Subject: Six-axis arm for our unloading cells

We build unloading cells for small moulding and trimming shops and sell them through dealers. We need our own small six-axis industrial arm, about 500 a year. It takes parts of up to 5 kg, gripper included, out of a machine and sets them down.

Reach is 940 mm from the base axis to the wrist centre. The tool face is ISO 9409-1-31.5-4-M5. Our grippers load the fourth and fifth axes with up to 16 N m and the sixth with 5.7 N m. The base has to turn through at least 300°. The first three axes must reach 200°/s and the last three 300°/s, with a repeatability of ±0.05 mm. With the wrist straight, the forearm must enter a 250 mm wide machine opening at any roll angle.

The foot stands on our 450 × 350 mm stand top and is held by four M12 bolts. Two fitters with a light hoist put the arm up, so it may weigh 65 kg at most. Our cabinet supplies 220 V and 2.6 kW, and its power and signal cables plug in at the back of the base. There is dust and splashed water: IP54.

Dealers' fitters have hand tools and no measuring equipment. They must be able to set all six axes back to zero. If control fails at full speed, the first three axes must be stopped without breaking a main link, and the repair must be cheap.

We aim at a factory cost below USD 7,000 for the arm without its cabinet.

---

## What 940 mm and 5 kg ask of the joints

The shoulder axis stands 75 mm ahead of the base axis. The upper arm is 420 mm long. The forearm axis lies 135 mm above the elbow axis and runs 425 mm to the wrist centre, so the reach is 75 + 420 + √(135² + 425²) = 941 mm. The tool face is 130 mm further on.

The worst holding case is the arm stretched level, with the load's centre as far out as the wrist allows: 16 / (5 × 9.81) = 0.33 m from the wrist centre. With estimated masses of 8, 7, 5 and 3 kg for upper arm, elbow, forearm and wrist, J2 holds (8 × 0.21 + 7 × 0.45 + 5 × 0.70 + 3 × 0.90 + 5 × 1.19) × 9.81 = 167 N m. The same sum about J3 gives 68 N m.

J1 carries no weight in torque, but turns about 17 kg m². Its bearing also sees a static tilt of about 190 N m, to be checked against the rating of the unit bought.

## Four choices that fix the layout

| Choice | Taken | Alternative at the brief's limits | Why it loses |
|---|---|---|---|
| Reducers | Strain wave | Planetary, 3 arcmin backlash | 0.00087 × 1,071 mm = 0.9 mm lost motion, against ±0.05 mm |
| J1 drive | Hollow reducer, motor beside it on a belt | Motor on the axis | Blocks the way of the ten leads to J2–J6 |
| J5 drive | Motor across the forearm, belt to the wrist | Motor outside the fork cheek | 73 + 73 + 124 = 270 mm wide; the opening is 250 |
| Links | Sand castings | Milled from solid | The upper arm alone needs a 164 × 568 × 63 mm blank, 15.8 kg |

Die casting also loses for the links: base and turret are hollow behind their openings and need sand cores.

No leads pass through J2, J3 or J6, so their motors sit straight on the reducers. That saves three belt drives, which the cost aim favours. The upper arm runs beside the turret and elbow, with the J2 and J3 motors on the far side.

## Motors against the load

| Axis | Motor, total ratio | Needed, N m | Rated / peak, N m | Speed |
|---|---|---|---|---|
| J1 | 750 W, 120 | acceleration only | 153 / 395 | 237°/s |
| J2 | 750 W, 101 | 167 | 178 / 433 | 267°/s |
| J3 | 400 W, 81 | 68 | 77 / 178 | 370°/s |
| J4 | 150 W, 80 | 16, plus about 2 for the bent wrist | 21 / 44 | 337°/s |
| J5 | 150 W, 60 | 16, plus about 2 for the wrist | 20.8 / 44 | 600°/s |
| J6 | 100 W, 51 | 5.7 | 7 / 23 | 588°/s |

The motors are rated for 2.3 kW at their shafts. With losses, all six at full load could ask slightly more than the 2.6 kW supply, so the draw in a real cycle has to be measured, and the controller must hold back the accelerations if it is too high. J5 is the fastest: 600 / 6 × 60 = 6,000 rpm. All motors have brakes, so that every joint holds its place without power.

Each reducer brings its own crossed-roller bearing. At J5 a ball bearing on a stub from the other fork cheek shares the load.

The 16 M5 screws at J2 clamp with about 10 kN each, and friction holds 16 × 10 kN × 0.15 × 0.05 m = 1,200 N m. Their heads would press on the casting with 10,000 / 33 mm² = 300 MPa, so a steel ring lies under them. J1, J3, J4 and J5 have rings too.

## Stopping a runaway arm

At J1 two hardened pins meet 0.6° past the range. The base's pin stands in a block that slips under two M10 screws. At the lowest friction it takes 7.5 kN × 25 mm = 188 J, against an estimated 181 J. A load centred 0.20 m beyond the tool face, which the 16 N m allow, adds up to ½ × 5 × (1.27² − 1.07²) × 4.14² = 20 J, and that is too much. A motor that still drives makes it worse. For a moment it can give three times its rated 2.39 N m, which after the losses in reducer and belt is 3 × 2.39 × 120 × 0.75 × 0.97 = 626 N m, or 7.4 kN at the pins' radius of 85 mm. That uses up nearly all of the lowest friction, so before release the block needs a firmer, steadier grip, which the main links must bear, as well as longer slots; they change the base casting and let the leads twist further.

At J2 and J3, pins on the upper arm meet thin steel tubes 3° past the range. A tube folds by 21 mm and is replaced. The J2 tube takes about 290 J against 225 J, the J3 tube 155 J against 100 J. The load centred further out adds ½ × 5 × (1.20² − 1.00²) × 4.66² = 24 J at J2 and ½ × 5 × (0.78² − 0.58²) × 6.46² = 28 J at J3. Motors that still drive, again at three times their rated torque, add 3 × 2.39 × 101 × 0.75 × 21 / 94 = 121 J and 3 × 1.27 × 81 × 0.75 × 21 / 80 = 61 J. That is too much at both, so before release they need tubes that fold further, seated further back in the turret and elbow castings to keep the range. The present tubes fold at 14 and 7.4 kN; the stresses this puts on the castings at pins and seats have to be worked out, and again for the new tubes.

## Pieces and how they are made

| Pieces | Material | Process |
|---|---|---|
| Base, connector box, turret, upper arm, elbow housing, forearm, wrist housing, conduit boxes | A356 | Sand cast, machined, painted; turret, upper arm and elbow to T6 |
| Output plate, seal ring, idle stub, motor adapter, pilot rings, pulleys, J4 sleeve | 6061-T6 | Turned; pulley teeth milled |
| Tool flange; stop block | C45 | Turned; milled |
| Stop tubes | S235 | Turned |
| Clamp rings, motor plates | S235 | Laser-cut |
| Cover plates, board carrier | 5052-H32 | Laser-cut |
| Hood, side covers | ABS | Injection moulded |
| J1 sleeve; conduit clamp | Acetal | Turned; milled |
| Lead spool | PA12 | Powder printed |
| Box gasket | EPDM | Die-cut |
| Encoder board | FR4 | Two-layer board |

The castings need draft and about 2 mm of stock on machined faces. The side cover is symmetrical, so one tool makes both sides: 1,000 mouldings a year.

Motors, reducers, belts, bearings, seals, connectors and conduit are bought.

## Leads past five moving joints

The ten leads for J2 to J6 rise through a sleeve of 30 mm bore in the J1 reducer. A loose 400 mm loop below it takes the twist. A 34.5 mm conduit carries those for the elbow and beyond along the outside of the upper arm, with free loops at J2 and J3.

Four leads pass J4 in a sleeve of 16.5 mm bore. The two J6 leads cross J5 as a coil of four turns, which takes the swing by bending.

## Sealing

Lip seals close the turning gaps at J1, J4 and J6, and the J2 and J3 reducers have their own. At J5 the reducer and the ball bearing are bought sealed. The connector box has a gasket, the hood a sponge strip, and the flat joints liquid gasket.

## Building and servicing it

Turret, output plate and J1 reducer are joined on the bench and lowered into the base. J2's drive, the upper arm, the elbow, the forearm and the wrist follow in that order. The harness is threaded before the covers close.

Motor plates slide in slots to tension the belts. Zero is found with a gauge at J1 and a 6 mm pin at the other five joints, in holes or grooves on both sides of the joint.

## Check against the brief

| Target | Verdict |
|---|---|
| 5 kg, 940 mm | Reach met: 941 mm. 5 kg not shown: J2 holds 167 of its rated 178 N m, only 6% in hand and on estimated masses. The links must be weighed; if they are too heavy, they need thinner walls, or J2 a larger motor and reducer |
| Wrist loads 16 / 16 / 5.7 N m | Met: about 18 / 18 / 5.7 with the wrist's weight, 21 / 20.8 / 7 rated |
| Base turn 300° | Met: 340° |
| 200 and 300°/s | Met by the gearing: slowest 237 and 337°/s |
| ±0.05 mm | To be tested |
| 250 mm opening | Met: 186 mm across the covers, about 204 mm while rolling |
| Tool face | Met: four M5 on a 31.5 mm circle, 40 mm spigot, 20 mm recess, 5 mm pin hole |
| Stand top 450 × 350 mm, M12 | Met: foot 393 × 278 mm, four 14 mm holes |
| 65 kg | Met: specified at 53 kg; the pieces are estimated at 56.5 kg, to be weighed |
| 220 V, 2.6 kW, two cables | Voltage and cables met; power draw to be tested |
| IP54 | To be tested |
| Zero with hand tools | Met with a gauge and a pin, which must come with the arm and aren't in the model yet; at J2 the conduit lies over the pin's hole, so its clamp is taken off first |
| Runaway stop | Not met: J1 has only 4% in hand, and falls short when the load's centre lies far beyond the tool face; all three axes fall short if their motors still drive; all three to be tested. That the links survive isn't shown. The repair is cheap: a turned steel tube, or at J1 the block pushed home |
| USD 7,000 | Not costed: quotes for castings and bought parts are needed before release; served by the castings, the direct drives at J2, J3 and J6, and the shared cover tool |

Weak spots that stay open:

- **J1 belt:** at peak torque it pulls 395 / 80 / 0.75 / 0.0286 m = 230 N, more than a 9 mm belt should carry steadily. At rated torque it is 89 N. It needs a wider belt and pulleys, or a lower peak torque set in the controller.
- **J1 service:** the belt and motor are reached from below, so the base comes off its stand. Nobody may work under 56.5 kg on a hoist, so before release dealers need a cradle that holds the arm firmly on its side, turret as well as base, since J1 swings free once its belt is off; its price comes on top.
- **Conduit:** with the arm fully back, the lower loop closes to R68 if it bends in even arcs, but a real conduit may reach about R50, under its R60 rating. It needs a longer loop, a conduit rated for R50 in motion or less rearward range at J2, and then a life test.
- **J4 to J6:** these have software limits only. If control fails, J4 and J5 can tear their leads, so both need mechanical stops, at J4 one that trails along, since it turns a full 360°; no lead crosses J6.
- **J3 to J6 fit:** at each, pilot and dowel both locate the reducer, and some arms may need fitting by hand. Dowels with two flats, which fix only the angle, would end this.

The model doesn't have the changes needed before release yet: it still has the J1 stop block, slots and belt, J2 and J3 tubes and their seats, lower conduit loop and dowels as they were before these changes, and it lacks the stops at J4 and J5, the gauge and pin for zero, and the dealers' cradle.

design.py (build123d, millimetres) builds the pieces and their assembly, and ends with product, the parts list, where each made piece names the folder of its shop programs. Its other words: bodies: what moves as one, the first standing still; joins: how the copies of a body hold; joints: a tree, each at 0 in the pose drawn; couples: gears, screws, belts and cables; cables: drawn only; order: each copy with the way it comes from, and how far; show: about six seconds of the product at work; stands: false if it is held, hung or bolted down; mounted: what a wall, door or bench holds; yearly: how many are made in a year; spec: the ratings, loads, sizes and flows of such a product; drives: what moves each axis; tools: tool points with their payload; unit: two parts of one bought reducer or screw. Part 1 of 5:

FILE: design.py
"""Six-axis industrial arm for 5 kg: cast aluminium links, AC servos with brakes, strain wave reducers."""

import math
from collections import namedtuple
from functools import cache

from build123d import *


# ---------------------------------------------------------------- axes
SHOULDER = (75, 500)  # J2: ahead of J1, above the floor
ARM_LENGTH = 420  # J2 to J3
J4_OFFSET = 135  # J3 to the J4 line
FOREARM_LENGTH = 425  # along J4, to the wrist centre
WRIST_LENGTH = 130  # wrist centre to tool face
LEAN, WRIST_DROP = 43, 47
J1_RANGE, J2_FORWARD, J2_REARWARD, J3_DOWN, J3_UP, J4_RANGE, J5_RANGE, J6_RANGE = 170, 98, 80, 80, 95, 180, 120, 360
OVERRUN = 3  # degrees from the limits of J2 and J3 to their buffers

# ---------------------------------------------------------------- shop sizes
STOCK, DRAFT, LEAD, FIT, RUN = 2.5, 1.2, 0.5, 0.03, 0.05  # machining stock, degrees, lead-in, pilot play, gap in bought units
BORED, WIDE_FIT = 100, 0.12  # the largest seat that is bored; play in a milled seat
CLOSE_FIT, PRESS_FIT, M6_OVER = 0.02, 0.04, 0.01  # play of the pilots that centre a motor on its reducer; grip of a pilot ring or stop pin; oversize of an m6 pin
PITCH = {3: 0.5, 4: 0.7, 5: 0.8, 6: 1.0, 8: 1.25, 10: 1.5, 12: 1.5, 22: 1.5, 25: 1.5}
CLEARANCE = {3: 3.4, 4: 4.5, 5: 5.5, 6: 6.6, 8: 9, 10: 11}
HEAD = {3: (5.5, 2.5), 4: (7, 3), 5: (8.5, 4), 6: (10, 5), 8: (13, 6), 10: (16, 8)}  # ISO 4762: diameter, key
BUTTON = {3: (5.7, 1.65, 2), 4: (7.6, 2.2, 2.5)}  # ISO 7380: diameter, height, key
WASHER = {4: (4.3, 9, 0.8), 5: (5.3, 10, 1), 6: (6.4, 12, 1.6), 10: (10.5, 18, 1.6)}  # ISO 7089; M10 of the small series, ISO 7092
LOCK_WASHER, LUG_THICK = (4.3, 9, 0.5), 0.8  # DIN 137 M4, on the earth lugs
THIN, SHEET, PLATE, THICK = 1.9, 2.66, 4.76, 6.35  # stock gauges
PILOT = 4  # depth of a reducer's output in its seat
DOWELS, DOWEL_PROUD, DOWEL_LEAD = {3: 8, 4: 10, 5: 10, 6: 14}, 3, 0.3  # lengths; a dowel finds its hole after the pilot has entered
DOWEL_GRIP = 0.02  # a link's hole for a reducer's dowel is reamed so much under size, and half as much in steel

# ---------------------------------------------------------------- bought drives: flanges, pilots, shafts and bolt circles as sold; lengths are typical ones
Motor = namedtuple("Motor", "side flange pilot step pcd bolts bolt shaft reach key tap stator brake encoder plug")
SERVO_750 = Motor(80, 10, 70, 3, 90, 4, 6, 19, 40, 6, 5, 100, 40, 26, 12)
SERVO_400 = Motor(60, 8, 50, 3, 70, 4, 5, 14, 30, 5, 5, 84, 35, 24, 10)
SERVO_150 = Motor(40, 5, 30, 2.5, 46, 2, 4, 8, 25, 3, 3, 72, 30, 22, 6)
SERVO_100 = Motor(40, 5, 30, 2.5, 46, 2, 4, 8, 25, 3, 3, 58, 30, 22, 6)
Reducer = namedtuple("Reducer", "d ring length spline pcd bolts bolt out out_pcd out_bolts out_bolt dowel hollow shaft nose")
HOLLOW_32 = Reducer(142, 35, 48, 82, 132, 12, 5, 115, 100, 16, 5, 5, 36, 50, 20)  # J1
OPEN_32 = HOLLOW_32._replace(hollow=0)  # J2
OPEN_25 = Reducer(110, 26, 38, 64, 102, 12, 4, 90, 77, 16, 4, 4, 0, 0, 0)  # J3
HOLLOW_17 = Reducer(80, 19, 31, 43, 74, 12, 3, 64, 54, 8, 4, 4, 19, 32, 17)  # J4
SLIM_17 = HOLLOW_17._replace(hollow=7, shaft=20, nose=2)  # J5 passes no leads, and the seals of a slim input shaft drag less
OPEN_14 = Reducer(70, 17, 26, 36, 64, 8, 3, 55, 47, 8, 3, 3, 0, 0, 0)  # J6
TAIL = 3  # a hollow input shaft stands out of the reducer's back
# O-rings (bore, cord) at an open reducer's back, its output and its motor's pilot, each inside the screw holes
O_RINGS = {OPEN_32: ((110, 2), (86, 2), (70, 1.5)), OPEN_25: ((84, 1.5), (67, 1.5), (50, 1.5)), OPEN_14: ((37, 1), (39, 1), (30, 1))}
GROOVE_DEEP, GROOVE_WIDE = 0.78, 1.3  # in cords: squeezed 22%, filled to 77%
OUTPUT_SEALS = {OPEN_32: (115, 123, 4), OPEN_25: (90, 96, 3)}  # lip seals in the output bearings of J2 and J3
CUP_WALL = 0.8  # of a flexspline
PILOT_RING, RING_COLLAR = (10, 3, 4), (6, 2, 2.2)  # depth in the housing, height in the flexspline, wall; its collar: over the flexspline's diameter, thick, sunk

# HTD belts and pulleys
Belt = namedtuple("Belt", "pitch teeth width back cord groove depth edge face")
J1_BELT, J4_BELT, J5_BELT = Belt(5, 68, 9, 1.7, 0.57, 3.175, 2.1, 0.45, 11), Belt(3, 69, 8, 1.2, 0.38, 1.984, 1.25, 0.28, 10.5), Belt(3, 130, 9, 1.2, 0.38, 1.984, 1.25, 0.28, 10.5)
Pulley = namedtuple("Pulley", "belt teeth rim flange hub boss")
J1_PULLEY, WRIST_PULLEY = Pulley(J1_BELT, 36, 62, 3, 0, 0), Pulley(J5_BELT, 40, 42, 3, 0, 0)
J1_PINION, J4_PINION, J5_PINION = Pulley(J1_BELT, 24, 42, 2, 30, 7), Pulley(J4_BELT, 25, 28, 1.5, 16, 6), Pulley(J5_BELT, 34, 36, 1.5, 16, 6)
PULLEY_SEAT, PULLEY_SINK = 2, 3.5  # over the input shaft's end; for the screw heads


def tip_diameter(pulley):
    return round(pulley.teeth * pulley.belt.pitch / math.pi - 2 * pulley.belt.cord, 2)


def centres(belt, wheel, pinion):
    """Distance between two pulleys that a belt of its length asks for."""
    free = belt.pitch * (belt.teeth - (wheel.teeth + pinion.teeth) / 2)
    step = belt.pitch * (wheel.teeth - pinion.teeth) / math.pi
    return round((free + math.sqrt(free**2 - 2 * step**2)) / 4, 1)


J1_CENTRES, J4_CENTRES, J5_CENTRES = centres(J1_BELT, J1_PULLEY, J1_PINION), centres(J4_BELT, WRIST_PULLEY, J4_PINION), centres(J5_BELT, WRIST_PULLEY, J5_PINION)
SLOT_TRAVEL = 4  # of a motor plate, to tension its belt
POWER_LEAD, ENCODER_LEAD = {1: 7.5, 2: 7.5, 3: 6.5, 4: 5.5, 5: 5.5, 6: 5.5}, 4.5
PLUG, SLIM_PLUG = (7, 12, 10), (7, 8.5, 10)  # of a lead, and of one that is threaded through J4

# Hexagon spacers, and the rubber-lined P-clips on them that hold the harness beside J1 and J4
Post = namedtuple("Post", "size flats length stud tapped")
MOTOR_POST, J1_CLIP_POST, J4_CLIP_POST = Post(4, 7, 25, 6, 10), Post(6, 10, 100, 10, 12), Post(4, 7, 45, 6, 10)
PClip = namedtuple("PClip", "bore wide offset screw")
J1_CLIP, J4_CLIP, CLIP_BAND, CLIP_TAB = PClip(22, 15, 19, 6), PClip(12, 9, 13, 4), 2, 1.6
CLIP_BOSS, CLIP_BOSS_Y = 14, J4_CLIP_POST.length + CLIP_BAND + J4_CLIP.bore / 2

# Stops of J2 and J3: sleeved pins on the upper arm meet steel tubes, which fold up for 21 mm and are then replaced. At full speed the stretched arm with 5 kg,
# its drive and its weight bring 225 J to a J2 tube, which takes 290 J at 14 kN, and 100 J to a J3 tube, which takes 155 J at 7.4 kN
J2_TUBE, J3_TUBE, TUBE_BORE, TUBE_LENGTH, TUBE_CAP, TUBE_NOSE = 13, 12, 10.1, 42, 2, (9, 4)
TUBE_Y, TUBE_AIM, TUBE_SCREW = 70, 18, 6  # a tube is tangent to its pin's path so far beyond where they meet, and sits on the head of a screw
STOP_RIB_Y, STOP_RIB_HALF, CHANNEL, CHANNEL_Y = 76.5, 9.5, (38, 20), 60.5  # the rib that bears two tubes, and the room for their folds

# ---------------------------------------------------------------- base
FOOT_X, FOOT_HALF, FOOT_UNDER, FOOT_TOP, FOOT_PAD = (-273, 120), 139, 6, 32, 60
FLOOR_BOLT, FLOOR_BOLT_INSET, FLOOR_SEAT, FLOOR_SEAT_Z = 14, 22, 32, 24  # for the M12 bolts of the stand, which come with it
NOTCH_X, NOTCH, NOTCH_Z = (-184, -92, 0), 20, 17
BODY_X, BODY_HALF, BODY_CORNER, BODY_TOP, BASE_WALL = (-251, 113), 121, 55, 281, 6
SLOPE_FOOT, SLOPE = (-248, 243), 32
HUMP_HALF, HUMP_TOP = 58, 296
NECK, NECK_TOP, NECK_BORE, NECK_LEDGE, GUSSET = 213, 314, 196, 283, (-122, 44, 13)
J1_SEAL = (190, 200, 6)
ZERO_PIN_X, ZERO_PIN, ZERO_PIN_TOP = -141, 8, 317
LID_SEAT = 9  # underside of the rim that the bottom plate closes
BOX_FACE, BOX_Z, BOX_DEPTH, BOX_HALF, BOX_CHAMFER, BOX_FLANGE, BOX_WALL = -251, 133, 98, (55, 75), 11, (84, 82, 5), 4
GASKET_SHEET, GASKET = 1.5, 1.2  # as cut and as squeezed
BOX_SCREW_Y, BOX_SCREW_Z = 74, (109, 147, 185)
Socket = namedtuple("Socket", "z ring neck reach poles")
POWER_INLET, SIGNAL_SOCKET = Socket(116, 34, 25, 24, ((17.2, 16), (11.4, 10), (5.6, 5), (0, 1))), Socket(156, 30, 22, 26, ((14, 11), (6.5, 5)))
EARTH_Y, EARTH_Z, BOX_EARTH, BOX_BOSS = (0, -32), 69, (30, -52), (14, 8)  # earth screws under the box and in its end
FOOT_EARTH_Z, FOOT_EARTH = 19, (18, 7)  # sunk screw for a second earth conductor
J1_BACK = 300  # back of the J1 reducer
J1_SEAT = J1_BACK - HOLLOW_32.length
J1_FLOOR = J1_SEAT - 12
J1_MOTOR_FACE, J1_POSTS, J1_CLIP_Y = 200, (30, 56), -54
# J1 stop: two hardened pins meet 0.6 degrees past the range. The base's stands in a slotted block, which two M10 screws at 50 N m clamp with 50 kN, so that it slips at 7.5 to 14 kN;
# its 25 mm of slip take 188 J or more, and the stretched arm with 5 kg and the drive bring 181 J at full speed. After a hit the screws are slackened through the plug
# in the turret's disc, with J1 at -121 and -59 degrees; J1 is jogged to its other end, which pushes the block home, and they are tightened again
STOP_RADIUS, STOP_PIN, STOP_SUNK, BUFFER = 85, (12, 30), 19, (16, 11)
STOP_FLOOR, STOP_WIDE, STOP_HIGH, STOP_FOOT, STOP_SCREW, STOP_SCREW_BOSS = 266, 24, 18, 7, 10, (24, 33)
STOP_SCREW_ANGLE, STOP_SLIP, STOP_ARC = 31, 17, 53  # degrees
# Under the connector box a carrier closes the base's window; it bears board, power socket and battery, and its grommet grips the encoder leads
WINDOW_WIDE, WINDOW_Z, CARRIER_WIDE, CARRIER_Z, CARRIER_SCREWS = 72, (78, 196), 96, (76, 200), ((84, 90), (0, 135))
BOARD_Z, BOARD, BOARD_HOLES, BOARD_LIFT = 171, (72, 52), (64, 44), 10
ENTRY_Z, ENTRY, ENTRY_WAYS = 136, (66, 12), (-25.5, -16.5, -7.5, 7.5, 16.5, 25.5)
POWER_SOCKET, POWER_PITCH, PIGTAIL = (56, 16, 16, 8), 9, 10  # wide, high, before and behind the carrier; the cable from the inlet
BATTERY_Z, BATTERY, EARS, EAR_SCREWS = 91, (30, 58, 20), (74, 12, 3), 66  # battery and power socket are screwed on from the box's side

# ---------------------------------------------------------------- turret
DISC, DISC_UNDER, DISC_TOP, DISC_WALL = 284, 321, 359, 7
OUTPUT_PLATE, OUTPUT_UNDER, OUTPUT_PCD, OUTPUT_SPIGOT, OUTPUT_DISH, OUTPUT_FLOOR = J1_SEAL[0], 297, 166, 146, 116, 309
HOUSING, CHEEK_Y, PANEL_Y, PANEL_RIM, CHEEK_WALL, CHEEK_ROOT = 168, (-6, 62), 14, 15, 7, 3
CHEEK_BACK, CHEEK_FRONT = ((-120, 350), (-115, 381), (-13, 502)), ((122, 350), (139, 441))
SEAM_Y, OUTPUT_Y = 75, 81  # the housings' rims; the outputs of J2 and J3
J2_MOTOR_FACE = PANEL_Y - 1
PORT, PORT_WINDOW, OVAL_CENTRE, OVAL = (-32, 390), (44, 48), (0, 393), (42, 30)
FLOOR_SLOT_X, FLOOR_BEVEL_X, FLOOR_BEVEL = (-45, 28), (-34, 10), 15  # the harness's way through the disc
# Mastering: with J1, J4, J5 and J6 at zero and both arms upright, a 6 mm pin enters two holes (J2, J3, J5) or lies in two grooves (J4, J6), and a gauge on the base's pin enters the disc's groove
ZERO_RADIUS, ZERO_HOLE, ZERO_DEEP, ZERO_RIB = 92, 6, 16, (20, 100)
HATCH, HATCH_Y, HATCH_SCREWS = (104, 46), 31, (90, 30)
Sleeve = namedtuple("Sleeve", "d bore length flange pcd")
J1_SLEEVE, J4_SLEEVE, SLEEVE_FLANGE = Sleeve(34, 30, 93, 56, 46), Sleeve(18.4, 16.5, 81, 52, 42), 3
BUSH_LENGTH, BUSH_GRIP, BUSH_RING, BUNDLE_RING = 14, 0.6, 20, 16  # the bush in the J1 sleeve; nine leads lie round a tenth, in it and elsewhere
DUCT_FLANGE, DUCT_HALF, DUCT_HIGH, DUCT_SCREWS, DUCT_TILT, DUCT_WALL = (80, 60, 5), (27, 28), 44, (68, 46), 25, 4  # conduit boxes
CONDUIT, CONDUIT_BORE, FITTING, FITTING_FLANGE, FITTING_SCREWS = 34.5, 29, 32, (50, 48, 4), (39, 37)

# ---------------------------------------------------------------- upper arm
ARM_WIDTH, EYES, ARM_INNER, EYE_Y, RAIL_Y, RAIL_SPAN = 125, (164, 132), 77, 118, 140, (45, 125, 335, 400)
RING_SEAT, RINGS = 107, ((122, 60), (92, 40))
BELLY_Y, BELLY_SPAN = 87, (86, 130, 316, 350)
GROOVE, GROOVE_Y, SPINE = 72, 147, 92
POCKET_HALF, POCKET_SPAN, POCKET_FLOOR = 43, (85, 355), 114
RIB, RIB_Y, RIB_PITCH, RIB_SWEEP = 7, 102, 80, 33
J3_ZERO_HOLE = (-54, 364)
# Stop pins on the arm's inner face, each in a polyurethane sleeve: J2 forward and rearward, J3 down and up
BUMPERS, BUMPER, BUMPER_PIN, BUMPER_SUNK, BUMPER_BOSS = ((50, 80), (-50, 80), (50, 357), (-50, 345)), (18, 10), (12, 45), 34, 22
RING_BOSS, GREASE_PLUG = 3, (12, 8)  # through the plug a key reaches the screw that frees the motor
CLAMP_Z, CLAMP, CLAMP_SCREW_X, CLAMP_SEAT, CLAMP_TOP = 156, (70, 18), 27, 125, 166
CONDUIT_Y = CLAMP_SEAT + CONDUIT / 2
CONDUIT_SPAN = (145, 260)

# ---------------------------------------------------------------- elbow
ELBOW_HALF, ELBOW_Y, ELBOW_Z, LOBE_Y, ELBOW_WALL = 68, (-54, 62), (60, 197), 24, 7
J3_MOTOR_FACE = LOBE_Y - 1
COLLAR, COLLAR_X, SEAL_RING, SEAL_RING_PCD, J4_SEAL = 104, 80, 8, 97, (80, 90, 5)
J4_BACK = 96  # back of the J4 reducer
J4_SEAT = J4_BACK - HOLLOW_17.length
J4_WALL = J4_SEAT - 8
J4_MOTOR_ANGLE, J4_POST_RADIUS, J4_POST_ANGLES, ELBOW_CLIP_X = 225, 44, (55, 125, 235, 305), -16
HOOD_X, HOOD_Z, HOOD_END, HOOD_SKIRT, HOOD_STEP, HOOD_CORNERS, HOOD_WALL, HOOD_DRAFT = (-118, 75), (53, 204), -84, -30, -57, (27, 8), 2.5, 1
HOOD_SCREW_Y, HOOD_SCREW_Z, HOOD_SCREW_X, HOOD_RIBS = -44, (73, 184), -45, (1.5, 7)
SPONGE, SPONGE_WIDE, SPONGE_BITE, SPONGE_STEP = (4.5, 5.5, 6.5, 9.5, 16, 4), 8, 1.2, (45, 20)  # the hood's seal: thicknesses, width, squeeze where it butts, x and y where draft asks a thicker strip
ELBOW_PORT, BACK_PLATE_FRONT, BACK_PLATE_SCREW = (-50, 146), -8, (-56, 100)
PLINTH = (-36, 111)  # corner of what stays of the back plate's pad round the stop rib
JUNCTION_AT, JUNCTION, JUNCTION_PITCH, JUNCTION_SCREWS = (-100, 136), (18, 80, 14), 8, 72  # where the wrist's leads plug in, on the back plate
J3_GROMMET = (0, -10)

# ---------------------------------------------------------------- forearm
NECK_FLANGE_X, FORE_NECK, FORE_X, FORE_HALF, FORK_X, FORK_HALF, FORE_HIGH, FORE_WALL = (94, 102), 90, 182, 73, 338, 48, 47, 5
WEB_Y, SIDE_POCKET_X, SIDE_POCKET_HALF, SIDE_POCKET_CORNER = (54, 60), (190, 378), 40, 4
ACCESS_X, ACCESS, ACCESS_Z, ACCESS_SCREWS = 262, (116, 96), 50, (104, 84)
COVER_HEIGHT, COVER_WALL, COVER_EDGE, COVER_SEAT, COVER_INSET, COVER_MID, COVER_NOSE = 20, 2.5, 6, 3, 3.5, 318, (-60, 0, 60)
J5_MOTOR_X = FOREARM_LENGTH - J5_CENTRES
J5_PLATE, J5_PLATE_SCREWS = (64, 70), (44, 58)
STUB_FLANGE, STUB_PILOT, STUB_PCD, IDLE_BEARING, IDLE_Y, IDLE_FLOAT = (80, 5), 66, 73, (50, 65, 7), -44, 0.5  # bearing 6810
FORE_CLIP_X, J6_CONNECTOR_X, CLIP_X, CLIP = 208, 328, 366, (12, 12, 30, 3)  # the J6 leads part at a connector on the web, and run through a clip into a coil
COIL_LEAD, COIL_RADIUS, COIL_TURNS, COIL_Y = 4.5, 15.6, 4, (-86, -78.5)  # J5 closes it to R14.8 on the spool's R12 and opens it to R17.9 in the stub's R21

# ---------------------------------------------------------------- wrist
WRIST_X, WRIST_HALF, WRIST_HIGH, WRIST_EDGE, WRIST_WALL, TRUNNION, TRUNNION_Y = (-55, 42), 44, 46, 9, 5, 78, 46.5
BARREL, BARREL_END, LUG_Z, LUG, LUG_Y, J6_ZERO_ANGLE = 91, 112, 53, (14, 11), (-37.5, -54.5), 158
J5_SEAT = FORE_HALF - HOLLOW_17.length
J6_BACK, ADAPTER, ADAPTER_PILOT, J6_SEAL = 82, 7, 2, (65, 80, 8)
FLANGE_THICK, BARREL_SEAM, SEAM = 12, 80, 1  # the seam round the barrel is a cast vee
SPOOL, SPOOL_END, SPOOL_FOOT, SPOOL_LEG, SPOOL_BARB = (24, 19), -89, (35, 16, 2.5), (12, 3.5), (0.8, 4)  # carries the coil, and snaps over the J6 motor between its plugs
GRIP_Y, GRIP_Z, GRIP, GRIP_BORE, GRIP_MOUTH = -26.5, 21, (6, 9), 4.3, 3.4  # where it holds the coil's ends
TOOL_SPIGOT, TOOL_RECESS, TOOL_PCD, TOOL_BOLT, TOOL_PIN = (40, 4), (20, 6), 31.5, 5, 5  # ISO 9409-1-31.5-4-M5


# ================================================================ sketches and holes
WAYS = {"+X": (1, 0, 0), "-X": (-1, 0, 0), "+Y": (0, 1, 0), "-Y": (0, -1, 0), "+Z": (0, 0, 1), "-Z": (0, 0, -1)}
CUT, KEEP = Mode.SUBTRACT, Mode.INTERSECT


def facing(way, level, at=(0, 0)):
    """The plane that looks along way at that level; at gives the two other coordinates, in the order x, y, z."""
    origin = list(at)
    origin.insert("XYZ".index(way[1]), level)
    return Plane(tuple(origin), x_dir=(0, 1, 0) if way[1] == "X" else (1, 0, 0), z_dir=WAYS[way])


def polar(radius, angle, centre=(0, 0)):
    return centre[0] + radius * math.cos(math.radians(angle)), centre[1] + radius * math.sin(math.radians(angle))


def bolt_circle(pcd, count, centre=(0, 0), start=None):
    return [polar(pcd / 2, (180 / count if start is None else start) + 360 * k / count, centre) for k in range(count)]


def oblong(a, b, radius=0):
    """Corners (u, v, radius) of a rectangle over the spans a and b."""
    return [(a[0], b[0], radius), (a[1], b[0], radius), (a[1], b[1], radius), (a[0], b[1], radius)]


def span(length, middle=0):
    return middle - length / 2, middle + length / 2


def grid(size, centre=(0, 0)):
    return [corner[:2] for corner in oblong(span(size[0], centre[0]), span(size[1], centre[1]))]


def sides(corners):
    """Lines (start, end, None) and arcs (start, end, middle) round a polygon whose corners are (u, v) or (u, v, radius)."""
    ends = []
    for k, corner in enumerate(corners):
        here, radius = complex(*corner[:2]), corner[2] if len(corner) > 2 else 0
        a, b = (complex(*corners[n % len(corners)][:2]) - here for n in (k - 1, k + 1))
        a, b = a / abs(a), b / abs(b)
        half = math.acos(max(-1, min(1, (a * b.conjugate()).real))) / 2
        run = radius / math.tan(half)
        ends.append((here + a * run, here + b * run, here + (a + b) / abs(a + b) * radius * (1 / math.sin(half) - 1) if radius else None))
    found = []
    for (start, end, middle), following in zip(ends, ends[1:] + ends[:1]):
        found += [(start, end, middle)] * (middle is not None) + [(end, following[0], None)] * (abs(following[0] - end) > 1e-6)
    return [tuple(p if p is None else (p.real, p.imag) for p in side) for side in found]


def inset(corners, by):
    """The same outline, smaller all round."""
    points = [complex(*corner[:2]) for corner in corners]
    sense = math.copysign(1, sum((p.conjugate() * q).imag for p, q in zip(points, points[1:] + points[:1])))
    moved = []
    for k, corner in enumerate(corners):
        a, b = points[k] - points[k - 1], points[(k + 1) % len(points)] - points[k]
        a, b = a / abs(a), b / abs(b)
        turn = a.conjugate() * b
        here = points[k] + 1j * sense * by * (a + b) / (1 + turn.real)
        radius = corner[2] if len(corner) > 2 else 0
        moved.append((here.real, here.imag, radius and max(radius - by * math.copysign(1, sense * turn.imag), 0.5)))
    return moved


def outline(way, level, corners):
    """A sketch of that polygon on a plane that looks along way."""
    plane = facing(way, level)
    local = lambda point: tuple(plane.to_local_coords(facing(way, level, point).origin))[:2]
    with BuildSketch(plane) as sketch:
        with BuildLine():
            for start, end, middle in sides(corners):
                ThreePointArc(local(start), local(middle), local(end)) if middle else Line(local(start), local(end))
        make_face()
    return sketch.sketch


def disc(way, level, d, at=(0, 0), bore=0):
    with BuildSketch(facing(way, level, at)) as sketch:
        Circle(d / 2)
        if bore:
            Circle(bore / 2, mode=CUT)
    return sketch.sketch


def section(points):
    """The half section (radius, z) of a piece that is turned about Z."""
    return outline("-Y", 0, points)


def rim(part, axis, end):
    """The outer edges of the last (-1) or first (0) face along an axis."""
    return part.faces().filter_by(axis).sort_by(axis)[end].outer_wire().edges()


Holes = namedtuple("Holes", "mouths d depth thread lead", defaults=(0, 0))


def holes(way, level, points, d, depth, lead=0):
    return Holes([facing(way, level, point) for point in points], d, depth, 0, lead)


def clear(way, level, points, size, depth):
    return holes(way, level, points, CLEARANCE[size], depth)


def tapped(way, level, points, size, depth):
    """Threaded to depth, and drilled three pitches further."""
    return Holes([facing(way, level, point) for point in points], size - PITCH[size], depth + 3 * PITCH[size], (size, depth))


def seat(way, level, d, depth, at=(0, 0), lead=LEAD):
    return holes(way, level, [at], d, depth, lead)


def milled(d):
    """A seat for a bought pilot of d; one that is too large to bore is opened up"""
    return d + (WIDE_FIT - CLOSE_FIT) * (d > BORED)


def motor_seats(face, back, reducer, at=(0, 0)):
    """The recess for a motor's O-ring, on a face that looks along -Y, the bore for its pilot, and the recess for the pilot ring's collar."""
    bore, cord = O_RINGS[reducer][2]
    floor = face + GROOVE_DEEP * cord
    return dict(o_ring=seat("-Y", face, bore + 2 * GROOVE_WIDE * cord, floor - face, at, lead=0), motor=seat("-Y", floor, bore, back - floor, at, lead=0.3),
                collar=seat("+Y", back, reducer.spline + RING_COLLAR[0] + 1, RING_COLLAR[2], at, lead=0))


def drill(*patterns):
    """Cuts those holes, with their lead-in chamfers, out of the part that is being built."""
    for pattern in patterns:
        r, lead = pattern.d / 2, pattern.lead
        mouth = [(r + lead, 0), (r, -lead)] if lead else [(r, 0)]
        if pattern.thread:
            size, depth = pattern.thread
            mouth = [(size / 2, 0), (size / 2, -depth), (r, -depth)]
        with BuildPart() as cutter:
            revolve(section([(0, 0), *mouth, (r, -pattern.depth), (0, -pattern.depth)]), Axis.Z)
        add([cutter.part.moved(plane.location) for plane in pattern.mouths], mode=CUT)


def skim(way, level, corners):
    """A machined face: takes off what stands over that level inside the outline."""
    extrude(outline(way, level, corners), 4 * STOCK, mode=CUT)


def circle(d, at=(0, 0)):
    return oblong(span(d, at[0]), span(d, at[1]), d / 2)


def flange_bolts(reducer, centre=(0, 0)):
    return bolt_circle(reducer.pcd, reducer.bolts, centre)


def output_bolts(reducer, centre=(0, 0)):
    return bolt_circle(reducer.out_pcd, reducer.out_bolts, centre)


def output_dowel(reducer, centre=(0, 0)):
    return [polar(reducer.out_pcd / 2, 0, centre)]


def dowel_hole(way, level, reducer, depth, centre=(0, 0)):
    return holes(way, level, output_dowel(reducer, centre), round(reducer.dowel - DOWEL_GRIP, 2), depth, DOWEL_LEAD)


def zero_groove(radius, width=ZERO_HOLE):
    """A round-bottomed groove that opens along the first coordinate, for a pin whose axis lies at that radius."""
    return oblong((radius - width / 2, radius + 2 * width), span(width), width / 2)


def zero_lug(x, y, root):
    """One of the two lugs whose holes line up at J5's zero."""
    half = LUG[0] / 2
    with BuildPart() as lug:
        extrude(outline("+Z", root, oblong(span(LUG[0] + 4, x), span(LUG[1], y))), 30, taper=1.5)
        extrude(outline("+Y", y - 10, [(x - half - 0.6, root - 1), (x + half + 0.6, root - 1), (x + half - 0.1, LUG_Z + 6, 6.5), (x - half + 0.1, LUG_Z + 6, 6.5)]), 20, mode=KEEP)
    return lug.part


def tube_seat(pin, swing, centre=(0, 0)):
    """Foot (x, z) and heading of the tube that meets a pin which has swung so far, anticlockwise, about centre."""
    reach, sense = math.hypot(*pin), math.copysign(1, swing)
    tangent = math.degrees(math.atan2(pin[1], pin[0]) + sense * TUBE_AIM / reach) + swing
    way, run = round(tangent - 90 * sense), BUMPER[0] / 2 + TUBE_LENGTH + WASHER[TUBE_SCREW][2] - TUBE_AIM
    return tuple(round(v, 1) for v in polar(-run, way, polar(reach, tangent, centre))), way


def by_tube(tube, *corners):
    """Corners that are given along and across a tube, from its foot."""
    foot, way = tube
    return [(*polar(v, way + 90, polar(u, way, foot)), *radius) for u, v, *radius in corners]


def channel(tube):
    return by_tube(tube, *oblong((0, CHANNEL[0]), span(CHANNEL[1]), 4))


def tube_threads(tubes):
    mouths = [Plane((x, TUBE_Y, z), x_dir=(0, 1, 0), z_dir=(polar(1, way)[0], 0, polar(1, way)[1])) for (x, z), way in tubes]
    return tapped("+Y", 0, [], TUBE_SCREW, 12.5)._replace(mouths=mouths)


def shaft_bolts(reducer):
    return bolt_circle((reducer.hollow + reducer.shaft) / 2, 4)


def motor_bolts(motor, centre=(0, 0)):
    return bolt_circle(motor.pcd, motor.bolts, centre, 45)


def slots(points, size):
    """Outlines of tensioning slots, long in the first coordinate."""
    return [oblong(span(CLEARANCE[size] + SLOT_TRAVEL, u), span(CLEARANCE[size], v), CLEARANCE[size] / 2) for u, v in points]


def rise(run, angle=DRAFT):
    return run * math.tan(math.radians(angle))


def round_corners(centre, radius, angles):
    """Corners that make an arc about centre, touching it at those angles."""
    return [(*polar(radius / math.cos(math.radians((b - a) / 2)), (a + b) / 2, centre), radius) for a, b in zip(angles, angles[1:])]


def arc_band(radius, wide, middle, half, corner):
    """Corners of a band along an arc, from half degrees before middle to as many after it; its ends lie one corner radius further on."""
    def edge(r):
        ends = [(*polar(corner, middle + side * (half + 90), polar(r, middle + side * half)), corner) for side in (-1, 1)]
        return [ends[0], *round_corners((0, 0), r, (middle - half, middle + half)), ends[1]]

    return edge(radius + wide / 2) + edge(radius - wide / 2)[::-1]


def blend(start, end, centre, radius, angle, fillet_radius):
    """The corner where a line from start to end meets the tangent to a circle at that angle."""
    p, q, normal = complex(*start), complex(*end), complex(*polar(1, angle))
    t = (radius - ((p - complex(*centre)) * normal.conjugate()).real) / ((q - p) * normal.conjugate()).real
    return (p + t * (q - p)).real, (p + t * (q - p)).imag, fillet_radius


# ================================================================ base
BODY_PLAN = [(BODY_X[0], -BODY_HALF, BODY_CORNER), (BODY_X[1], -BODY_HALF, BODY_HALF), (BODY_X[1], BODY_HALF, BODY_HALF), (BODY_X[0], BODY_HALF, BODY_CORNER)]
ROOM_PLAN = inset(BODY_PLAN, BASE_WALL - rise(FOOT_TOP + STOCK, 1))
LID_PLAN = inset(ROOM_PLAN, -12)
FLOOR_BOLTS = grid((FOOT_X[1] - FOOT_X[0] - 2 * FLOOR_BOLT_INSET, 2 * (FOOT_HALF - FLOOR_BOLT_INSET)), (sum(FOOT_X) / 2, 0))
LID_SCREW_Y = ROOM_PLAN[2][1] + 6
LID_SCREWS = [(x, side * LID_SCREW_Y) for x in (-196, -138, -46) for side in (-1, 1)] + [polar(LID_SCREW_Y, a, (BODY_X[1] - BODY_HALF, 0)) for a in (-25, 25)] + [(ROOM_PLAN[0][0] - 6, 0)]
J1_POST_POINTS = grid((2 * J1_POSTS[0], 2 * J1_POSTS[1]), (-J1_CENTRES, 0))
J1_POST_END = J1_MOTOR_FACE + THICK
BOX_SCREWS = [(side * BOX_SCREW_Y, z) for z in BOX_SCREW_Z for side in (-1, 1)]
BOX_WINDOW = oblong(span(WINDOW_WIDE), WINDOW_Z, 14)
BOX_PAD = oblong(span(2 * BOX_FLANGE[0] + 30), (FOOT_TOP + 10, 230))
BAY_WIDE = STOP_WIDE + 1
BAY_RADIUS = NECK_BORE / 2 - 1 - BAY_WIDE / 2
STOP_BAY = arc_band(BAY_RADIUS, BAY_WIDE, 180, STOP_ARC + STOP_SLIP, 11)
STOP_SCREWS = [polar(STOP_RADIUS, 180 + side * STOP_SCREW_ANGLE) for side in (-1, 1)]
FOOT_EARTH_SEAT = circle(FOOT_EARTH[0], (0, FOOT_EARTH_Z))
BASE_SEATS = dict(
    seal=seat("+Z", NECK_TOP, J1_SEAL[1], J1_SEAL[2]),
    neck=seat("+Z", NECK_TOP - J1_SEAL[2], NECK_BORE, NECK_TOP - J1_SEAL[2] - NECK_LEDGE, lead=0),
    well=seat("+Z", NECK_LEDGE, HOLLOW_32.d + 6, NECK_LEDGE - J1_SEAT - PILOT),
    pilot=seat("+Z", J1_SEAT + PILOT, milled(HOLLOW_32.out), PILOT),
    passage=seat("+Z", J1_SEAT, 70, J1_SEAT - J1_FLOOR + STOCK, lead=0))
BASE_HOLES = dict(
    output=clear("+Z", J1_SEAT, output_bolts(HOLLOW_32), 5, J1_SEAT - J1_FLOOR + STOCK),
    dowel=dowel_hole("+Z", J1_SEAT, HOLLOW_32, J1_SEAT - J1_FLOOR + STOCK),
    stop=tapped("+Z", STOP_FLOOR, STOP_SCREWS, STOP_SCREW, 23.5),
    pin=holes("+Z", HUMP_TOP, [(ZERO_PIN_X, 0)], ZERO_PIN, 12),
    floor=holes("-Z", 0, FLOOR_BOLTS, FLOOR_BOLT, FLOOR_SEAT_Z + STOCK),
    lid=tapped("-Z", LID_SEAT, LID_SCREWS, 4, 9),
    posts=tapped("-Z", J1_POST_END, J1_POST_POINTS, 6, 14),
    box=tapped("-X", BOX_FACE, BOX_SCREWS, 5, 16),
    carrier=tapped("-X", BOX_FACE, grid(*CARRIER_SCREWS), 4, 10),
    earth=tapped("-X", BOX_FACE, [(y, EARTH_Z) for y in EARTH_Y], 4, 10),
    foot=tapped("-X", FOOT_X[0] + FOOT_EARTH[1], [(0, FOOT_EARTH_Z)], 5, 12.5))
SLOPE_PLANE = Plane((SLOPE_FOOT[0], 0, SLOPE_FOOT[1]), x_dir=(0, 1, 0), z_dir=(-math.sin(math.radians(SLOPE)), 0, math.cos(math.radians(SLOPE))))


@cache
def base_skin():
    with BuildPart() as hump:
        extrude(outline("+Z", BODY_TOP - 25, oblong((-215, -60), span(2 * HUMP_HALF + 8), 12)), HUMP_TOP - BODY_TOP + 25, taper=6)
        split(bisect_by=SLOPE_PLANE.offset(0.5), keep=Keep.BOTTOM)
        fillet([e for e in hump.edges() if e.center().Z > BODY_TOP - 8 and abs(e.center().Y) > HUMP_HALF - 4 and e.length > 50], 5)
    with BuildPart() as skin:
        extrude(outline("+Z", FOOT_TOP, BODY_PLAN), BODY_TOP - FOOT_TOP, taper=1)
        split(bisect_by=SLOPE_PLANE, keep=Keep.BOTTOM)
        fillet([e for e in skin.edges() if e.bounding_box().min.Z > 200], 9)
        extrude(outline("+Z", FOOT_UNDER, oblong(FOOT_X, span(2 * FOOT_HALF), 9)), FOOT_TOP - FOOT_UNDER, taper=DRAFT)
        fillet([e for e in skin.faces().filter_by(Axis.Z).group_by(Axis.Z)[1][0].inner_wires()[0].edges()], 5)
        add(hump.part)
        extrude(disc("+Z", BODY_TOP - 20, NECK), NECK_TOP + STOCK - BODY_TOP + 20, taper=DRAFT)
        fillet(rim(skin.part, Axis.Z, -1), 5)
        fillet([e for e in skin.edges() if abs(e.center().Z - BODY_TOP) < 3 and abs(math.hypot(e.center().X, e.center().Y) - NECK / 2) < 1], 4)
        # gusset behind the neck, and pad for the connector box
        extrude(outline("+Z", HUMP_TOP - 1, oblong((GUSSET[0], -85), span(GUSSET[1]), 16)), GUSSET[2], taper=45)
        extrude(outline("+Z", FOOT_TOP - 2, oblong((BOX_FACE - 5.5, -225), span(2 * BOX_FLANGE[0] + 7), 4)), BOX_Z + BOX_FLANGE[1] - FOOT_TOP + 3, taper=1)
        for x, y in grid((FOOT_X[1] - FOOT_X[0] - FOOT_PAD, 2 * FOOT_HALF - FOOT_PAD), (sum(FOOT_X) / 2, 0)):
            extrude(outline("-Z", FOOT_UNDER, oblong(span(FOOT_PAD, x), span(FOOT_PAD, y), 9)), FOOT_UNDER + STOCK, taper=3)
        for x in NOTCH_X:
            for side in (-1, 1):
                extrude(outline("+Z", NOTCH_Z, oblong(span(NOTCH, x), span(32, side * (FOOT_HALF + 2)), NOTCH / 2 - 1)), 20, taper=-2, mode=CUT)
        # the reducer's well
        extrude(disc("-Z", NECK_TOP + STOCK, NECK_BORE - 3), NECK_TOP - NECK_LEDGE, taper=2, mode=CUT)
        extrude(disc("-Z", NECK_LEDGE + STOCK, HOLLOW_32.d + 2), NECK_LEDGE - J1_SEAT - PILOT, taper=2, mode=CUT)
        extrude(outline("-Z", NECK_LEDGE + STOCK, inset(STOP_BAY, STOCK)), NECK_LEDGE - STOP_FLOOR, taper=2, mode=CUT)
    return skin.part


@cache
def base_room():
    with BuildPart() as room:
        extrude(outline("+Z", -STOCK, ROOM_PLAN), BODY_TOP - BASE_WALL + STOCK, taper=1)
        split(bisect_by=SLOPE_PLANE.offset(-BASE_WALL), keep=Keep.BOTTOM)
        fillet([e for e in room.edges() if e.bounding_box().min.Z > 200], 5)
        with BuildPart(mode=Mode.PRIVATE) as vault:
            extrude(outline("+Z", BODY_TOP - 20, oblong((-190, -108), span(2 * HUMP_HALF - 16), 8)), HUMP_TOP - BODY_TOP + 12, taper=6)
            split(bisect_by=SLOPE_PLANE.offset(-BASE_WALL - 0.5), keep=Keep.BOTTOM)
        add(vault.part)
        extrude(disc("-Z", BODY_TOP, HOLLOW_32.d + 23), BODY_TOP - J1_FLOOR + STOCK, taper=2, mode=CUT)
        for point in J1_POST_POINTS:
            extrude(disc("-Z", HUMP_TOP, 20, point), HUMP_TOP - J1_POST_END + STOCK, taper=DRAFT, mode=CUT)
        # bosses under the stop block, its screws and the zero pin
        extrude(outline("+Z", STOP_FLOOR - BASE_WALL, inset(STOP_BAY, -BASE_WALL)), HUMP_TOP - STOP_FLOOR + BASE_WALL, taper=-2, mode=CUT)
        for point in STOP_SCREWS:
            extrude(disc("-Z", STOP_FLOOR, STOP_SCREW_BOSS[0], point), STOP_SCREW_BOSS[1], taper=2, mode=CUT)
        extrude(disc("-Z", HUMP_TOP, ZERO_PIN + 10, (ZERO_PIN_X, 0)), 17, taper=2, mode=CUT)
        extrude(disc("+Z", J1_FLOOR - 5, 65), 30, taper=DRAFT)
    return room.part


def make_base():
    with BuildPart() as base:
        add(base_skin())
        add(base_room(), mode=CUT)
        skim("-Z", 0, oblong(span(600), span(400)))
        extrude(outline("-Z", LID_SEAT, inset(LID_PLAN, -2)), LID_SEAT + 1, mode=CUT)
        skim("-Z", J1_FLOOR, circle(HOLLOW_32.out + 3))
        skim("-Z", J1_FLOOR, circle(J1_PINION.rim, (-J1_CENTRES, 0)))
        for point in J1_POST_POINTS:
            skim("-Z", J1_POST_END, circle(18, point))
        skim("+Z", NECK_TOP, circle(NECK + 10))
        for point in FLOOR_BOLTS:
            skim("+Z", FLOOR_SEAT_Z, circle(FLOOR_SEAT, point))
        skim("-X", BOX_FACE, BOX_PAD)
        extrude(outline("+X", BOX_FACE, BOX_WINDOW), 16, mode=CUT)
        extrude(outline("+Z", STOP_FLOOR, STOP_BAY), NECK_LEDGE - STOP_FLOOR, mode=CUT)
        skim("-X", FOOT_X[0] + FOOT_EARTH[1], FOOT_EARTH_SEAT)
        drill(*BASE_SEATS.values(), *BASE_HOLES.values())
    return base.part


# ================================================================ stop block: origin on J1, its pin on +x
STOP_OUTLINE = arc_band(BAY_RADIUS, STOP_WIDE, 0, STOP_ARC, 4)
# The screws' heads run in recesses, so that the block keeps its full height on both sides of each slot and the turret's pin passes over them
RECESS_WIDE = WASHER[STOP_SCREW][1] + 0.5
STOP_RECESSES = [arc_band(STOP_RADIUS, RECESS_WIDE, side * STOP_SCREW_ANGLE, STOP_SLIP, WASHER[STOP_SCREW][1] / 2) for side in (-1, 1)]
STOP_SLOTS = [arc_band(STOP_RADIUS, CLEARANCE[STOP_SCREW], side * STOP_SCREW_ANGLE, STOP_SLIP, STOP_SCREW / 2) for side in (-1, 1)]
STOP_HOLE = holes("+Z", STOP_HIGH, [(STOP_RADIUS, 0)], STOP_PIN[0], STOP_HIGH)


def make_stop_block():
    with BuildPart() as block:
        extrude(outline("+Z", 0, STOP_OUTLINE), STOP_HIGH)
        for recess, slot in zip(STOP_RECESSES, STOP_SLOTS):
            extrude(outline("+Z", STOP_FOOT, recess), STOP_HIGH - STOP_FOOT, mode=CUT)
            extrude(outline("+Z", 0, slot), STOP_FOOT, mode=CUT)
        drill(STOP_HOLE)
    return block.part


# ================================================================ connector box, open toward -Z; its x is the base's -y
BOX_OUTLINE = oblong(span(2 * BOX_FLANGE[0]), span(2 * BOX_FLANGE[1]), 6)
BOX_PLAN = [(sx * (BOX_HALF[0] - a), sy * (BOX_HALF[1] - b), 5) for sx, sy, order in ((1, -1, -1), (1, 1, 1), (-1, 1, -1), (-1, -1, 1)) for a, b in ((0, BOX_CHAMFER), (BOX_CHAMFER, 0))[::order]]
BOX_BOLTS = [(y, z - BOX_Z) for y, z in BOX_SCREWS]
BOX_END = 7
BOX_HOLES = dict(
    flange=clear("-Z", 0, BOX_BOLTS, 5, BOX_FLANGE[2]),
    power=tapped("+Z", BOX_DEPTH, [(0, POWER_INLET.z - BOX_Z)], POWER_INLET.neck, BOX_END + 1),
    earth=tapped("-Z", BOX_DEPTH - BOX_END - BOX_BOSS[1], [BOX_EARTH], 4, 10),
    signal=tapped("+Z", BOX_DEPTH, [(0, SIGNAL_SOCKET.z - BOX_Z)], SIGNAL_SOCKET.neck, BOX_END + 1))


@cache
def connector_box_skin():
    with BuildPart() as box:
        extrude(outline("+Z", -2, BOX_PLAN), BOX_DEPTH + 2, taper=1)
        fillet(rim(box.part, Axis.Z, -1), 2.5)
        extrude(outline("+Z", -2, BOX_OUTLINE), BOX_FLANGE[2] + 2, taper=2)
        fillet(box.faces().filter_by(Axis.Z).sort_by(Axis.Z)[1].inner_wires()[0].edges(), 3)
    return box.part


@cache
def connector_box_room():
    with BuildPart() as room:
        extrude(outline("+Z", -2, [(u, v, 4) for u, v, _ in inset(BOX_PLAN, BOX_WALL)]), BOX_DEPTH + 2 - BOX_END, taper=DRAFT)
        fillet(rim(room.part, Axis.Z, -1), 2)
        extrude(disc("-Z", BOX_DEPTH - BOX_END, BOX_BOSS[0], BOX_EARTH), BOX_BOSS[1], taper=5, mode=CUT)
    return room.part


def make_connector_box():
    with BuildPart() as box:
        add(connector_box_skin())
        add(connector_box_room(), mode=CUT)
        skim("-Z", 0, inset(BOX_OUTLINE, -5))
        drill(*BOX_HOLES.values())
    return box.part


# ================================================================ turret
CHEEK_ARC = (-28, 30, 95, 160)
CHEEK = [CHEEK_BACK[0], CHEEK_FRONT[0], blend(*CHEEK_FRONT, SHOULDER, HOUSING / 2, CHEEK_ARC[0], 60), *round_corners(SHOULDER, HOUSING / 2, CHEEK_ARC),
         blend(*CHEEK_BACK[1:], SHOULDER, HOUSING / 2, CHEEK_ARC[-1], 40), (*CHEEK_BACK[1], 25)]
CHEEK_PANEL = [(-90, DISC_TOP + CHEEK_ROOT + 1, 14), (108, DISC_TOP + CHEEK_ROOT + 1, 14), *inset(CHEEK, PANEL_RIM)[2:-1], (-82, 395, 30)]
CHEEK_ROOM = [(-114, DISC_TOP + 2, 6), (116, DISC_TOP + 2, 6), (126, 418, 6), (50, 414, 50), (-6, 460, 40), (-12, 488, 6)]
BACK_WAY = Vector(CHEEK_BACK[2][0] - CHEEK_BACK[1][0], 0, CHEEK_BACK[2][1] - CHEEK_BACK[1][1]).normalized()

HATCH_FACE = Plane(Vector(CHEEK_BACK[1][0], HATCH_Y, CHEEK_BACK[1][1]) + BACK_WAY * 88, x_dir=BACK_WAY, z_dir=(-BACK_WAY.Z, 0, BACK_WAY.X)).offset(1)
HATCH_WINDOW = oblong(span(72), span(24, -HATCH_FACE.y_dir.Y * -6), 8)
HATCH_PAD = [tuple(HATCH_FACE.from_local_coords((u, 0, w)))[::2] for u, w in ((-HATCH[0] / 2 - 5, -4), (-HATCH[0] / 2, 3), (HATCH[0] / 2, 3), (HATCH[0] / 2 + 5, -4))]
HATCH_SEAT = oblong(span(HATCH[0] + 12), span(2 * HATCH[1]), 10)
J2_BACK = OUTPUT_Y - OPEN_32.length
MOTOR_PAD = oblong(span(SERVO_750.side + 6, SHOULDER[0]), span(SERVO_750.side + 6, SHOULDER[1]), 8)
PORT_PAD = oblong(span(DUCT_FLANGE[0] + 2, PORT[0]), span(DUCT_FLANGE[1] - 2, PORT[1]), 9)
PORT_OPENING = oblong(span(PORT_WINDOW[0], PORT[0]), span(PORT_WINDOW[1], PORT[1] - 1), 12)
PORT_FACE = CHEEK_Y[1] + 0.5
OVAL_HOLE = oblong(span(OVAL[0] - 6, OVAL_CENTRE[0]), span(OVAL[1] - 6, OVAL_CENTRE[1]), OVAL[1] / 2 - 3)
OUTLET = Plane((0, 3, 32), x_dir=(1, 0, 0), z_dir=(0, math.sin(math.radians(DUCT_TILT)), math.cos(math.radians(DUCT_TILT))))  # of a conduit box
J2_RIM = circle(HOUSING + 2, SHOULDER)
OUTPUT_BOLTS, OUTPUT_DOWEL, RESET_HOLE = bolt_circle(OUTPUT_PCD, 8), [(0, OUTPUT_PCD / 2)], [(0, -STOP_RADIUS)]
DISC_GROOVE = [(-x, y, r) for x, y, r in zero_groove(-ZERO_PIN_X, ZERO_PIN)]
J2_TUBES = [tube_seat(pin, swing, SHOULDER) for pin, swing in zip(BUMPERS, (-J2_FORWARD - OVERRUN, J2_REARWARD + OVERRUN))]
TURRET_RIB = [*by_tube(J2_TUBES[0], (-18, -STOP_RIB_HALF, 10), (STOCK, -STOP_RIB_HALF), (STOCK, 30)), *by_tube(J2_TUBES[1], (STOCK, -30), (STOCK, STOP_RIB_HALF), (-18, STOP_RIB_HALF, 10))]
TURRET_SEATS = dict(
    plate=seat("-Z", DISC_UNDER, OUTPUT_SPIGOT, 6),
    reducer=seat("+Y", SEAM_Y, milled(OPEN_32.d), SEAM_Y - J2_BACK, SHOULDER),
    **motor_seats(J2_MOTOR_FACE, J2_BACK, OPEN_32, SHOULDER))
TURRET_HOLES = dict(
    plate=tapped("-Z", DISC_UNDER, OUTPUT_BOLTS, 8, 17),
    dowel=holes("-Z", DISC_UNDER, OUTPUT_DOWEL, 6, 6, DOWEL_LEAD),
    zero=holes("+Y", CHEEK_Y[1], [(SHOULDER[0], SHOULDER[1] + ZERO_RADIUS)], ZERO_HOLE, ZERO_DEEP),
    reducer=tapped("+Y", J2_BACK, flange_bolts(OPEN_32, SHOULDER), 5, 11.5),
    duct=tapped("+Y", PORT_FACE, grid(DUCT_SCREWS, PORT), 4, 10),
    tubes=tube_threads(J2_TUBES),
    reset=tapped("+Z", DISC_TOP - 1.5, RESET_HOLE, GREASE_PLUG[0], 12)._replace(depth=DISC_TOP - DISC_UNDER),
    motor=tapped("-Y", J2_MOTOR_FACE, motor_bolts(SERVO_750, SHOULDER), 6, 11.5),
    hatch=Holes([HATCH_FACE.shift_origin(HATCH_FACE.from_local_coords((u, v, 0))) for u, v in grid(HATCH_SCREWS)], 2.5, 8.5, (3, 7)))


@cache
def turret_skin():
    with BuildPart() as cheek:
        extrude(outline("+Y", 0, CHEEK), CHEEK_Y[1], taper=DRAFT)
        fillet([e for e in rim(cheek.part, Axis.Y, -1) if e.center().Z > DISC_TOP], 7)
        extrude(outline("-Y", 0, CHEEK), -CHEEK_Y[0], taper=DRAFT)
        fillet([e for e in rim(cheek.part, Axis.Y, 0) if e.center().Z > DISC_TOP], 4)
        extrude(disc("+Y", 20, HOUSING - 2, SHOULDER), SEAM_Y + STOCK - 20, taper=DRAFT)
        for way, length in (("+Y", HATCH_Y + HATCH[1] / 2 + 1), ("-Y", 2)):
            extrude(outline(way, 0, HATCH_PAD), length, taper=DRAFT)
    with BuildPart() as skin:
        extrude(disc("+Z", DISC_UNDER - STOCK, DISC), DISC_TOP - DISC_UNDER + STOCK)
        extrude(outline("+X", -DISC, [(-DISC, DISC_TOP - rise(DISC)), (0, DISC_TOP), (DISC, DISC_TOP - rise(DISC)), (0, DISC_TOP + 20)]), 2 * DISC, mode=CUT)
        add(cheek.part)
        fillet([e for e in skin.edges() if abs(e.center().Z - DISC_TOP) < 1.5 and e.bounding_box().size.Z < 2 and e.geom_type == GeomType.LINE and abs(e.center().Y) > 1], CHEEK_ROOT)
        extrude(outline("+Y", CHEEK_Y[1] - 1, PORT_PAD), 3.5, taper=5)
        # ribs for the zero hole and for the stop tubes
        extrude(outline("+Y", 0, oblong(span(ZERO_RIB[0], SHOULDER[0]), (SHOULDER[1] + HOUSING / 2 - 10, SHOULDER[1] + ZERO_RIB[1]), 8)), CHEEK_Y[1], taper=DRAFT)
        extrude(outline("+Y", CHEEK_Y[1] - 10, TURRET_RIB), STOP_RIB_Y - CHEEK_Y[1] + 10, taper=DRAFT)
        extrude(disc("-Y", SEAM_Y + STOCK, OPEN_32.d - 4, SHOULDER), SEAM_Y - J2_BACK, taper=2, mode=CUT)
    return skin.part


@cache
def turret_panel():
    """The sunk panel on the motor's side, round its pad."""
    with BuildPart() as panel:
        extrude(outline("+Y", CHEEK_Y[0], CHEEK_PANEL), PANEL_Y - CHEEK_Y[0], taper=3)
        fillet(rim(panel.part, Axis.Y, -1), 3)
        extrude(outline("-Y", PANEL_Y + 1, MOTOR_PAD), PANEL_Y + 1 - J2_MOTOR_FACE + 2, taper=5, mode=CUT)
    return panel.part


@cache
def turret_underside():
    with BuildPart() as room:
        depth = DISC_TOP - DISC_WALL - 2 - DISC_UNDER + STOCK
        extrude(disc("+Z", DISC_UNDER - STOCK, DISC - 2 * DISC_WALL), depth, taper=2)
        fillet(rim(room.part, Axis.Z, -1), 4)
        extrude(disc("+Z", DISC_UNDER - STOCK, OUTPUT_SPIGOT + 14), depth, taper=-2, mode=CUT)
        for point in [*OUTPUT_BOLTS, *OUTPUT_DOWEL, *RESET_HOLE, (ZERO_PIN_X + 2, 0)]:
            extrude(disc("+Z", DISC_UNDER - STOCK, 19, point), depth, taper=-2, mode=CUT)
        extrude(disc("+Z", DISC_UNDER - STOCK, OUTPUT_SPIGOT - 5), depth + 1.5, taper=2)
    return room.part


@cache
def turret_room():
    with BuildPart() as room:
        extrude(outline("+Y", PANEL_Y + CHEEK_WALL, CHEEK_ROOM), CHEEK_Y[1] - PANEL_Y - 2 * CHEEK_WALL, taper=DRAFT)
        extrude(outline("+Y", PANEL_Y + CHEEK_WALL, oblong(FLOOR_SLOT_X, span(30, DISC_TOP), 5)), CHEEK_Y[1] - PANEL_Y - 2 * CHEEK_WALL, taper=DRAFT)
        extrude(outline("+Y", CHEEK_Y[1] - CHEEK_WALL - 1, PORT_OPENING), 12, taper=DRAFT)
        y, z = PANEL_Y + CHEEK_WALL + 1, DISC_TOP + 5.5
        extrude(outline("+X", FLOOR_BEVEL_X[0], [(y, z), (y - FLOOR_BEVEL, z - FLOOR_BEVEL), (y, z - FLOOR_BEVEL)]), FLOOR_BEVEL_X[1] - FLOOR_BEVEL_X[0])
    return room.part


def make_turret():
    with BuildPart() as turret:
        add(turret_skin())
        add([turret_panel(), turret_underside(), turret_room()], mode=CUT)
        skim("-Z", DISC_UNDER, circle(DISC + 10))
        skim("+Y", SEAM_Y, J2_RIM)
        skim("+Y", PORT_FACE, inset(PORT_PAD, -1))
        for tube in J2_TUBES:
            extrude(outline("+Y", CHANNEL_Y, channel(tube)), STOP_RIB_Y - CHANNEL_Y, mode=CUT)
        skim("-Y", J2_MOTOR_FACE, inset(MOTOR_PAD, -1))
        extrude(outline("+Y", PANEL_Y - 1, OVAL_HOLE), CHEEK_WALL + 2, mode=CUT)
        extrude(outline("+Z", DISC_UNDER, DISC_GROOVE), ZERO_DEEP, mode=CUT)
        extrude(HATCH_FACE * outline("+Z", 0, HATCH_SEAT), 6, mode=CUT)
        extrude(HATCH_FACE * outline("+Z", 0, HATCH_WINDOW), -16, mode=CUT)
        drill(*TURRET_SEATS.values(), *TURRET_HOLES.values())
    return turret.part


# ================================================================ conduit box, open toward -Z; its outlet leans toward +Y
DUCT_OUTLINE = oblong(span(DUCT_FLANGE[0]), span(DUCT_FLANGE[1]), 8)
DUCT_PLAN, OUTLET_WALL = oblong(span(2 * DUCT_HALF[0]), span(2 * DUCT_HALF[1]), 5), 7
DUCT_HOLES = dict(flange=clear("-Z", 0, grid(DUCT_SCREWS), 4, DUCT_FLANGE[2]), outlet=Holes([OUTLET], FITTING, OUTLET_WALL + 1.5),
                  fitting=Holes([OUTLET.shift_origin(OUTLET.from_local_coords((u, v, 0))) for u, v in grid(FITTING_SCREWS)], 4 - PITCH[4], OUTLET_WALL + 3, (4, OUTLET_WALL + 0.2)))


@cache
def conduit_box_skin():
    with BuildPart() as box:
        extrude(outline("+Z", -2, DUCT_PLAN), DUCT_HIGH + 2, taper=1.5)
        split(bisect_by=OUTLET.offset(1.5), keep=Keep.BOTTOM)
        extrude(outline("+Z", -2, DUCT_OUTLINE), DUCT_FLANGE[2] + 2, taper=2)
    return box.part


@cache
def conduit_box_room():
    with BuildPart() as room:
        extrude(outline("+Z", -2, [(u, v, 4) for u, v, _ in inset(DUCT_PLAN, DUCT_WALL)]), DUCT_HIGH + 2 - DUCT_WALL, taper=2)
        split(bisect_by=OUTLET.offset(-OUTLET_WALL), keep=Keep.BOTTOM)
    return room.part


def make_conduit_box():
    with BuildPart() as box:
        add(conduit_box_skin())
        add(conduit_box_room(), mode=CUT)
        skim("-Z", 0, inset(DUCT_OUTLINE, -5))
        extrude(OUTLET * outline("+Z", 0, oblong(span(100), span(120))), 10, mode=CUT)
        drill(*DUCT_HOLES.values())
    return box.part


# ================================================================ upper arm: z from J2 to J3, x forward
ARM_ENDS = ((0, 0), (0, ARM_LENGTH))
ARM_EDGE = ((ARM_WIDTH / 2, 0), (ARM_WIDTH / 2, ARM_LENGTH))
ARM_SIDE = [*round_corners(ARM_ENDS[0], EYES[0] / 2, (-90, -30, 28)), blend(*ARM_EDGE, ARM_ENDS[0], EYES[0] / 2, 28, 60),
            blend(*ARM_EDGE, ARM_ENDS[1], EYES[1] / 2, -9, 150), *round_corners(ARM_ENDS[1], EYES[1] / 2, (-9, 40, 90))]
ARM_PLAN = ARM_SIDE + [(-x, z, r) for x, z, r in reversed(ARM_SIDE)]
ARM_PARTING = ARM_INNER + 1
ARM_BACK = [(EYE_Y, -100), (EYE_Y, RAIL_SPAN[0], 120), (RAIL_Y, RAIL_SPAN[1], 120), (RAIL_Y, RAIL_SPAN[2], 90), (EYE_Y, RAIL_SPAN[3], 90), (EYE_Y, 520), (RAIL_Y + 20, 520), (RAIL_Y + 20, -100)]
ARM_BELLY = [(ARM_PARTING - 1, BELLY_SPAN[0] - 5), (BELLY_Y, BELLY_SPAN[1], 150), (BELLY_Y, BELLY_SPAN[2], 120), (ARM_PARTING - 1, BELLY_SPAN[3] + 4)]
ARM_JOINTS = tuple(zip(ARM_ENDS, (OPEN_32, OPEN_25), RINGS, EYES))
CLAMP_SCREWS = [(side * CLAMP_SCREW_X, CLAMP_Z) for side in (-1, 1)]
CLAMP_PAD = oblong(span(CLAMP[0] + 6), span(CLAMP[1] + 2, CLAMP_Z), 4)
ARM_SEATS = [seat("-Y", ARM_INNER, milled(reducer.out), OUTPUT_Y - ARM_INNER, end) for end, reducer, _, _ in ARM_JOINTS]
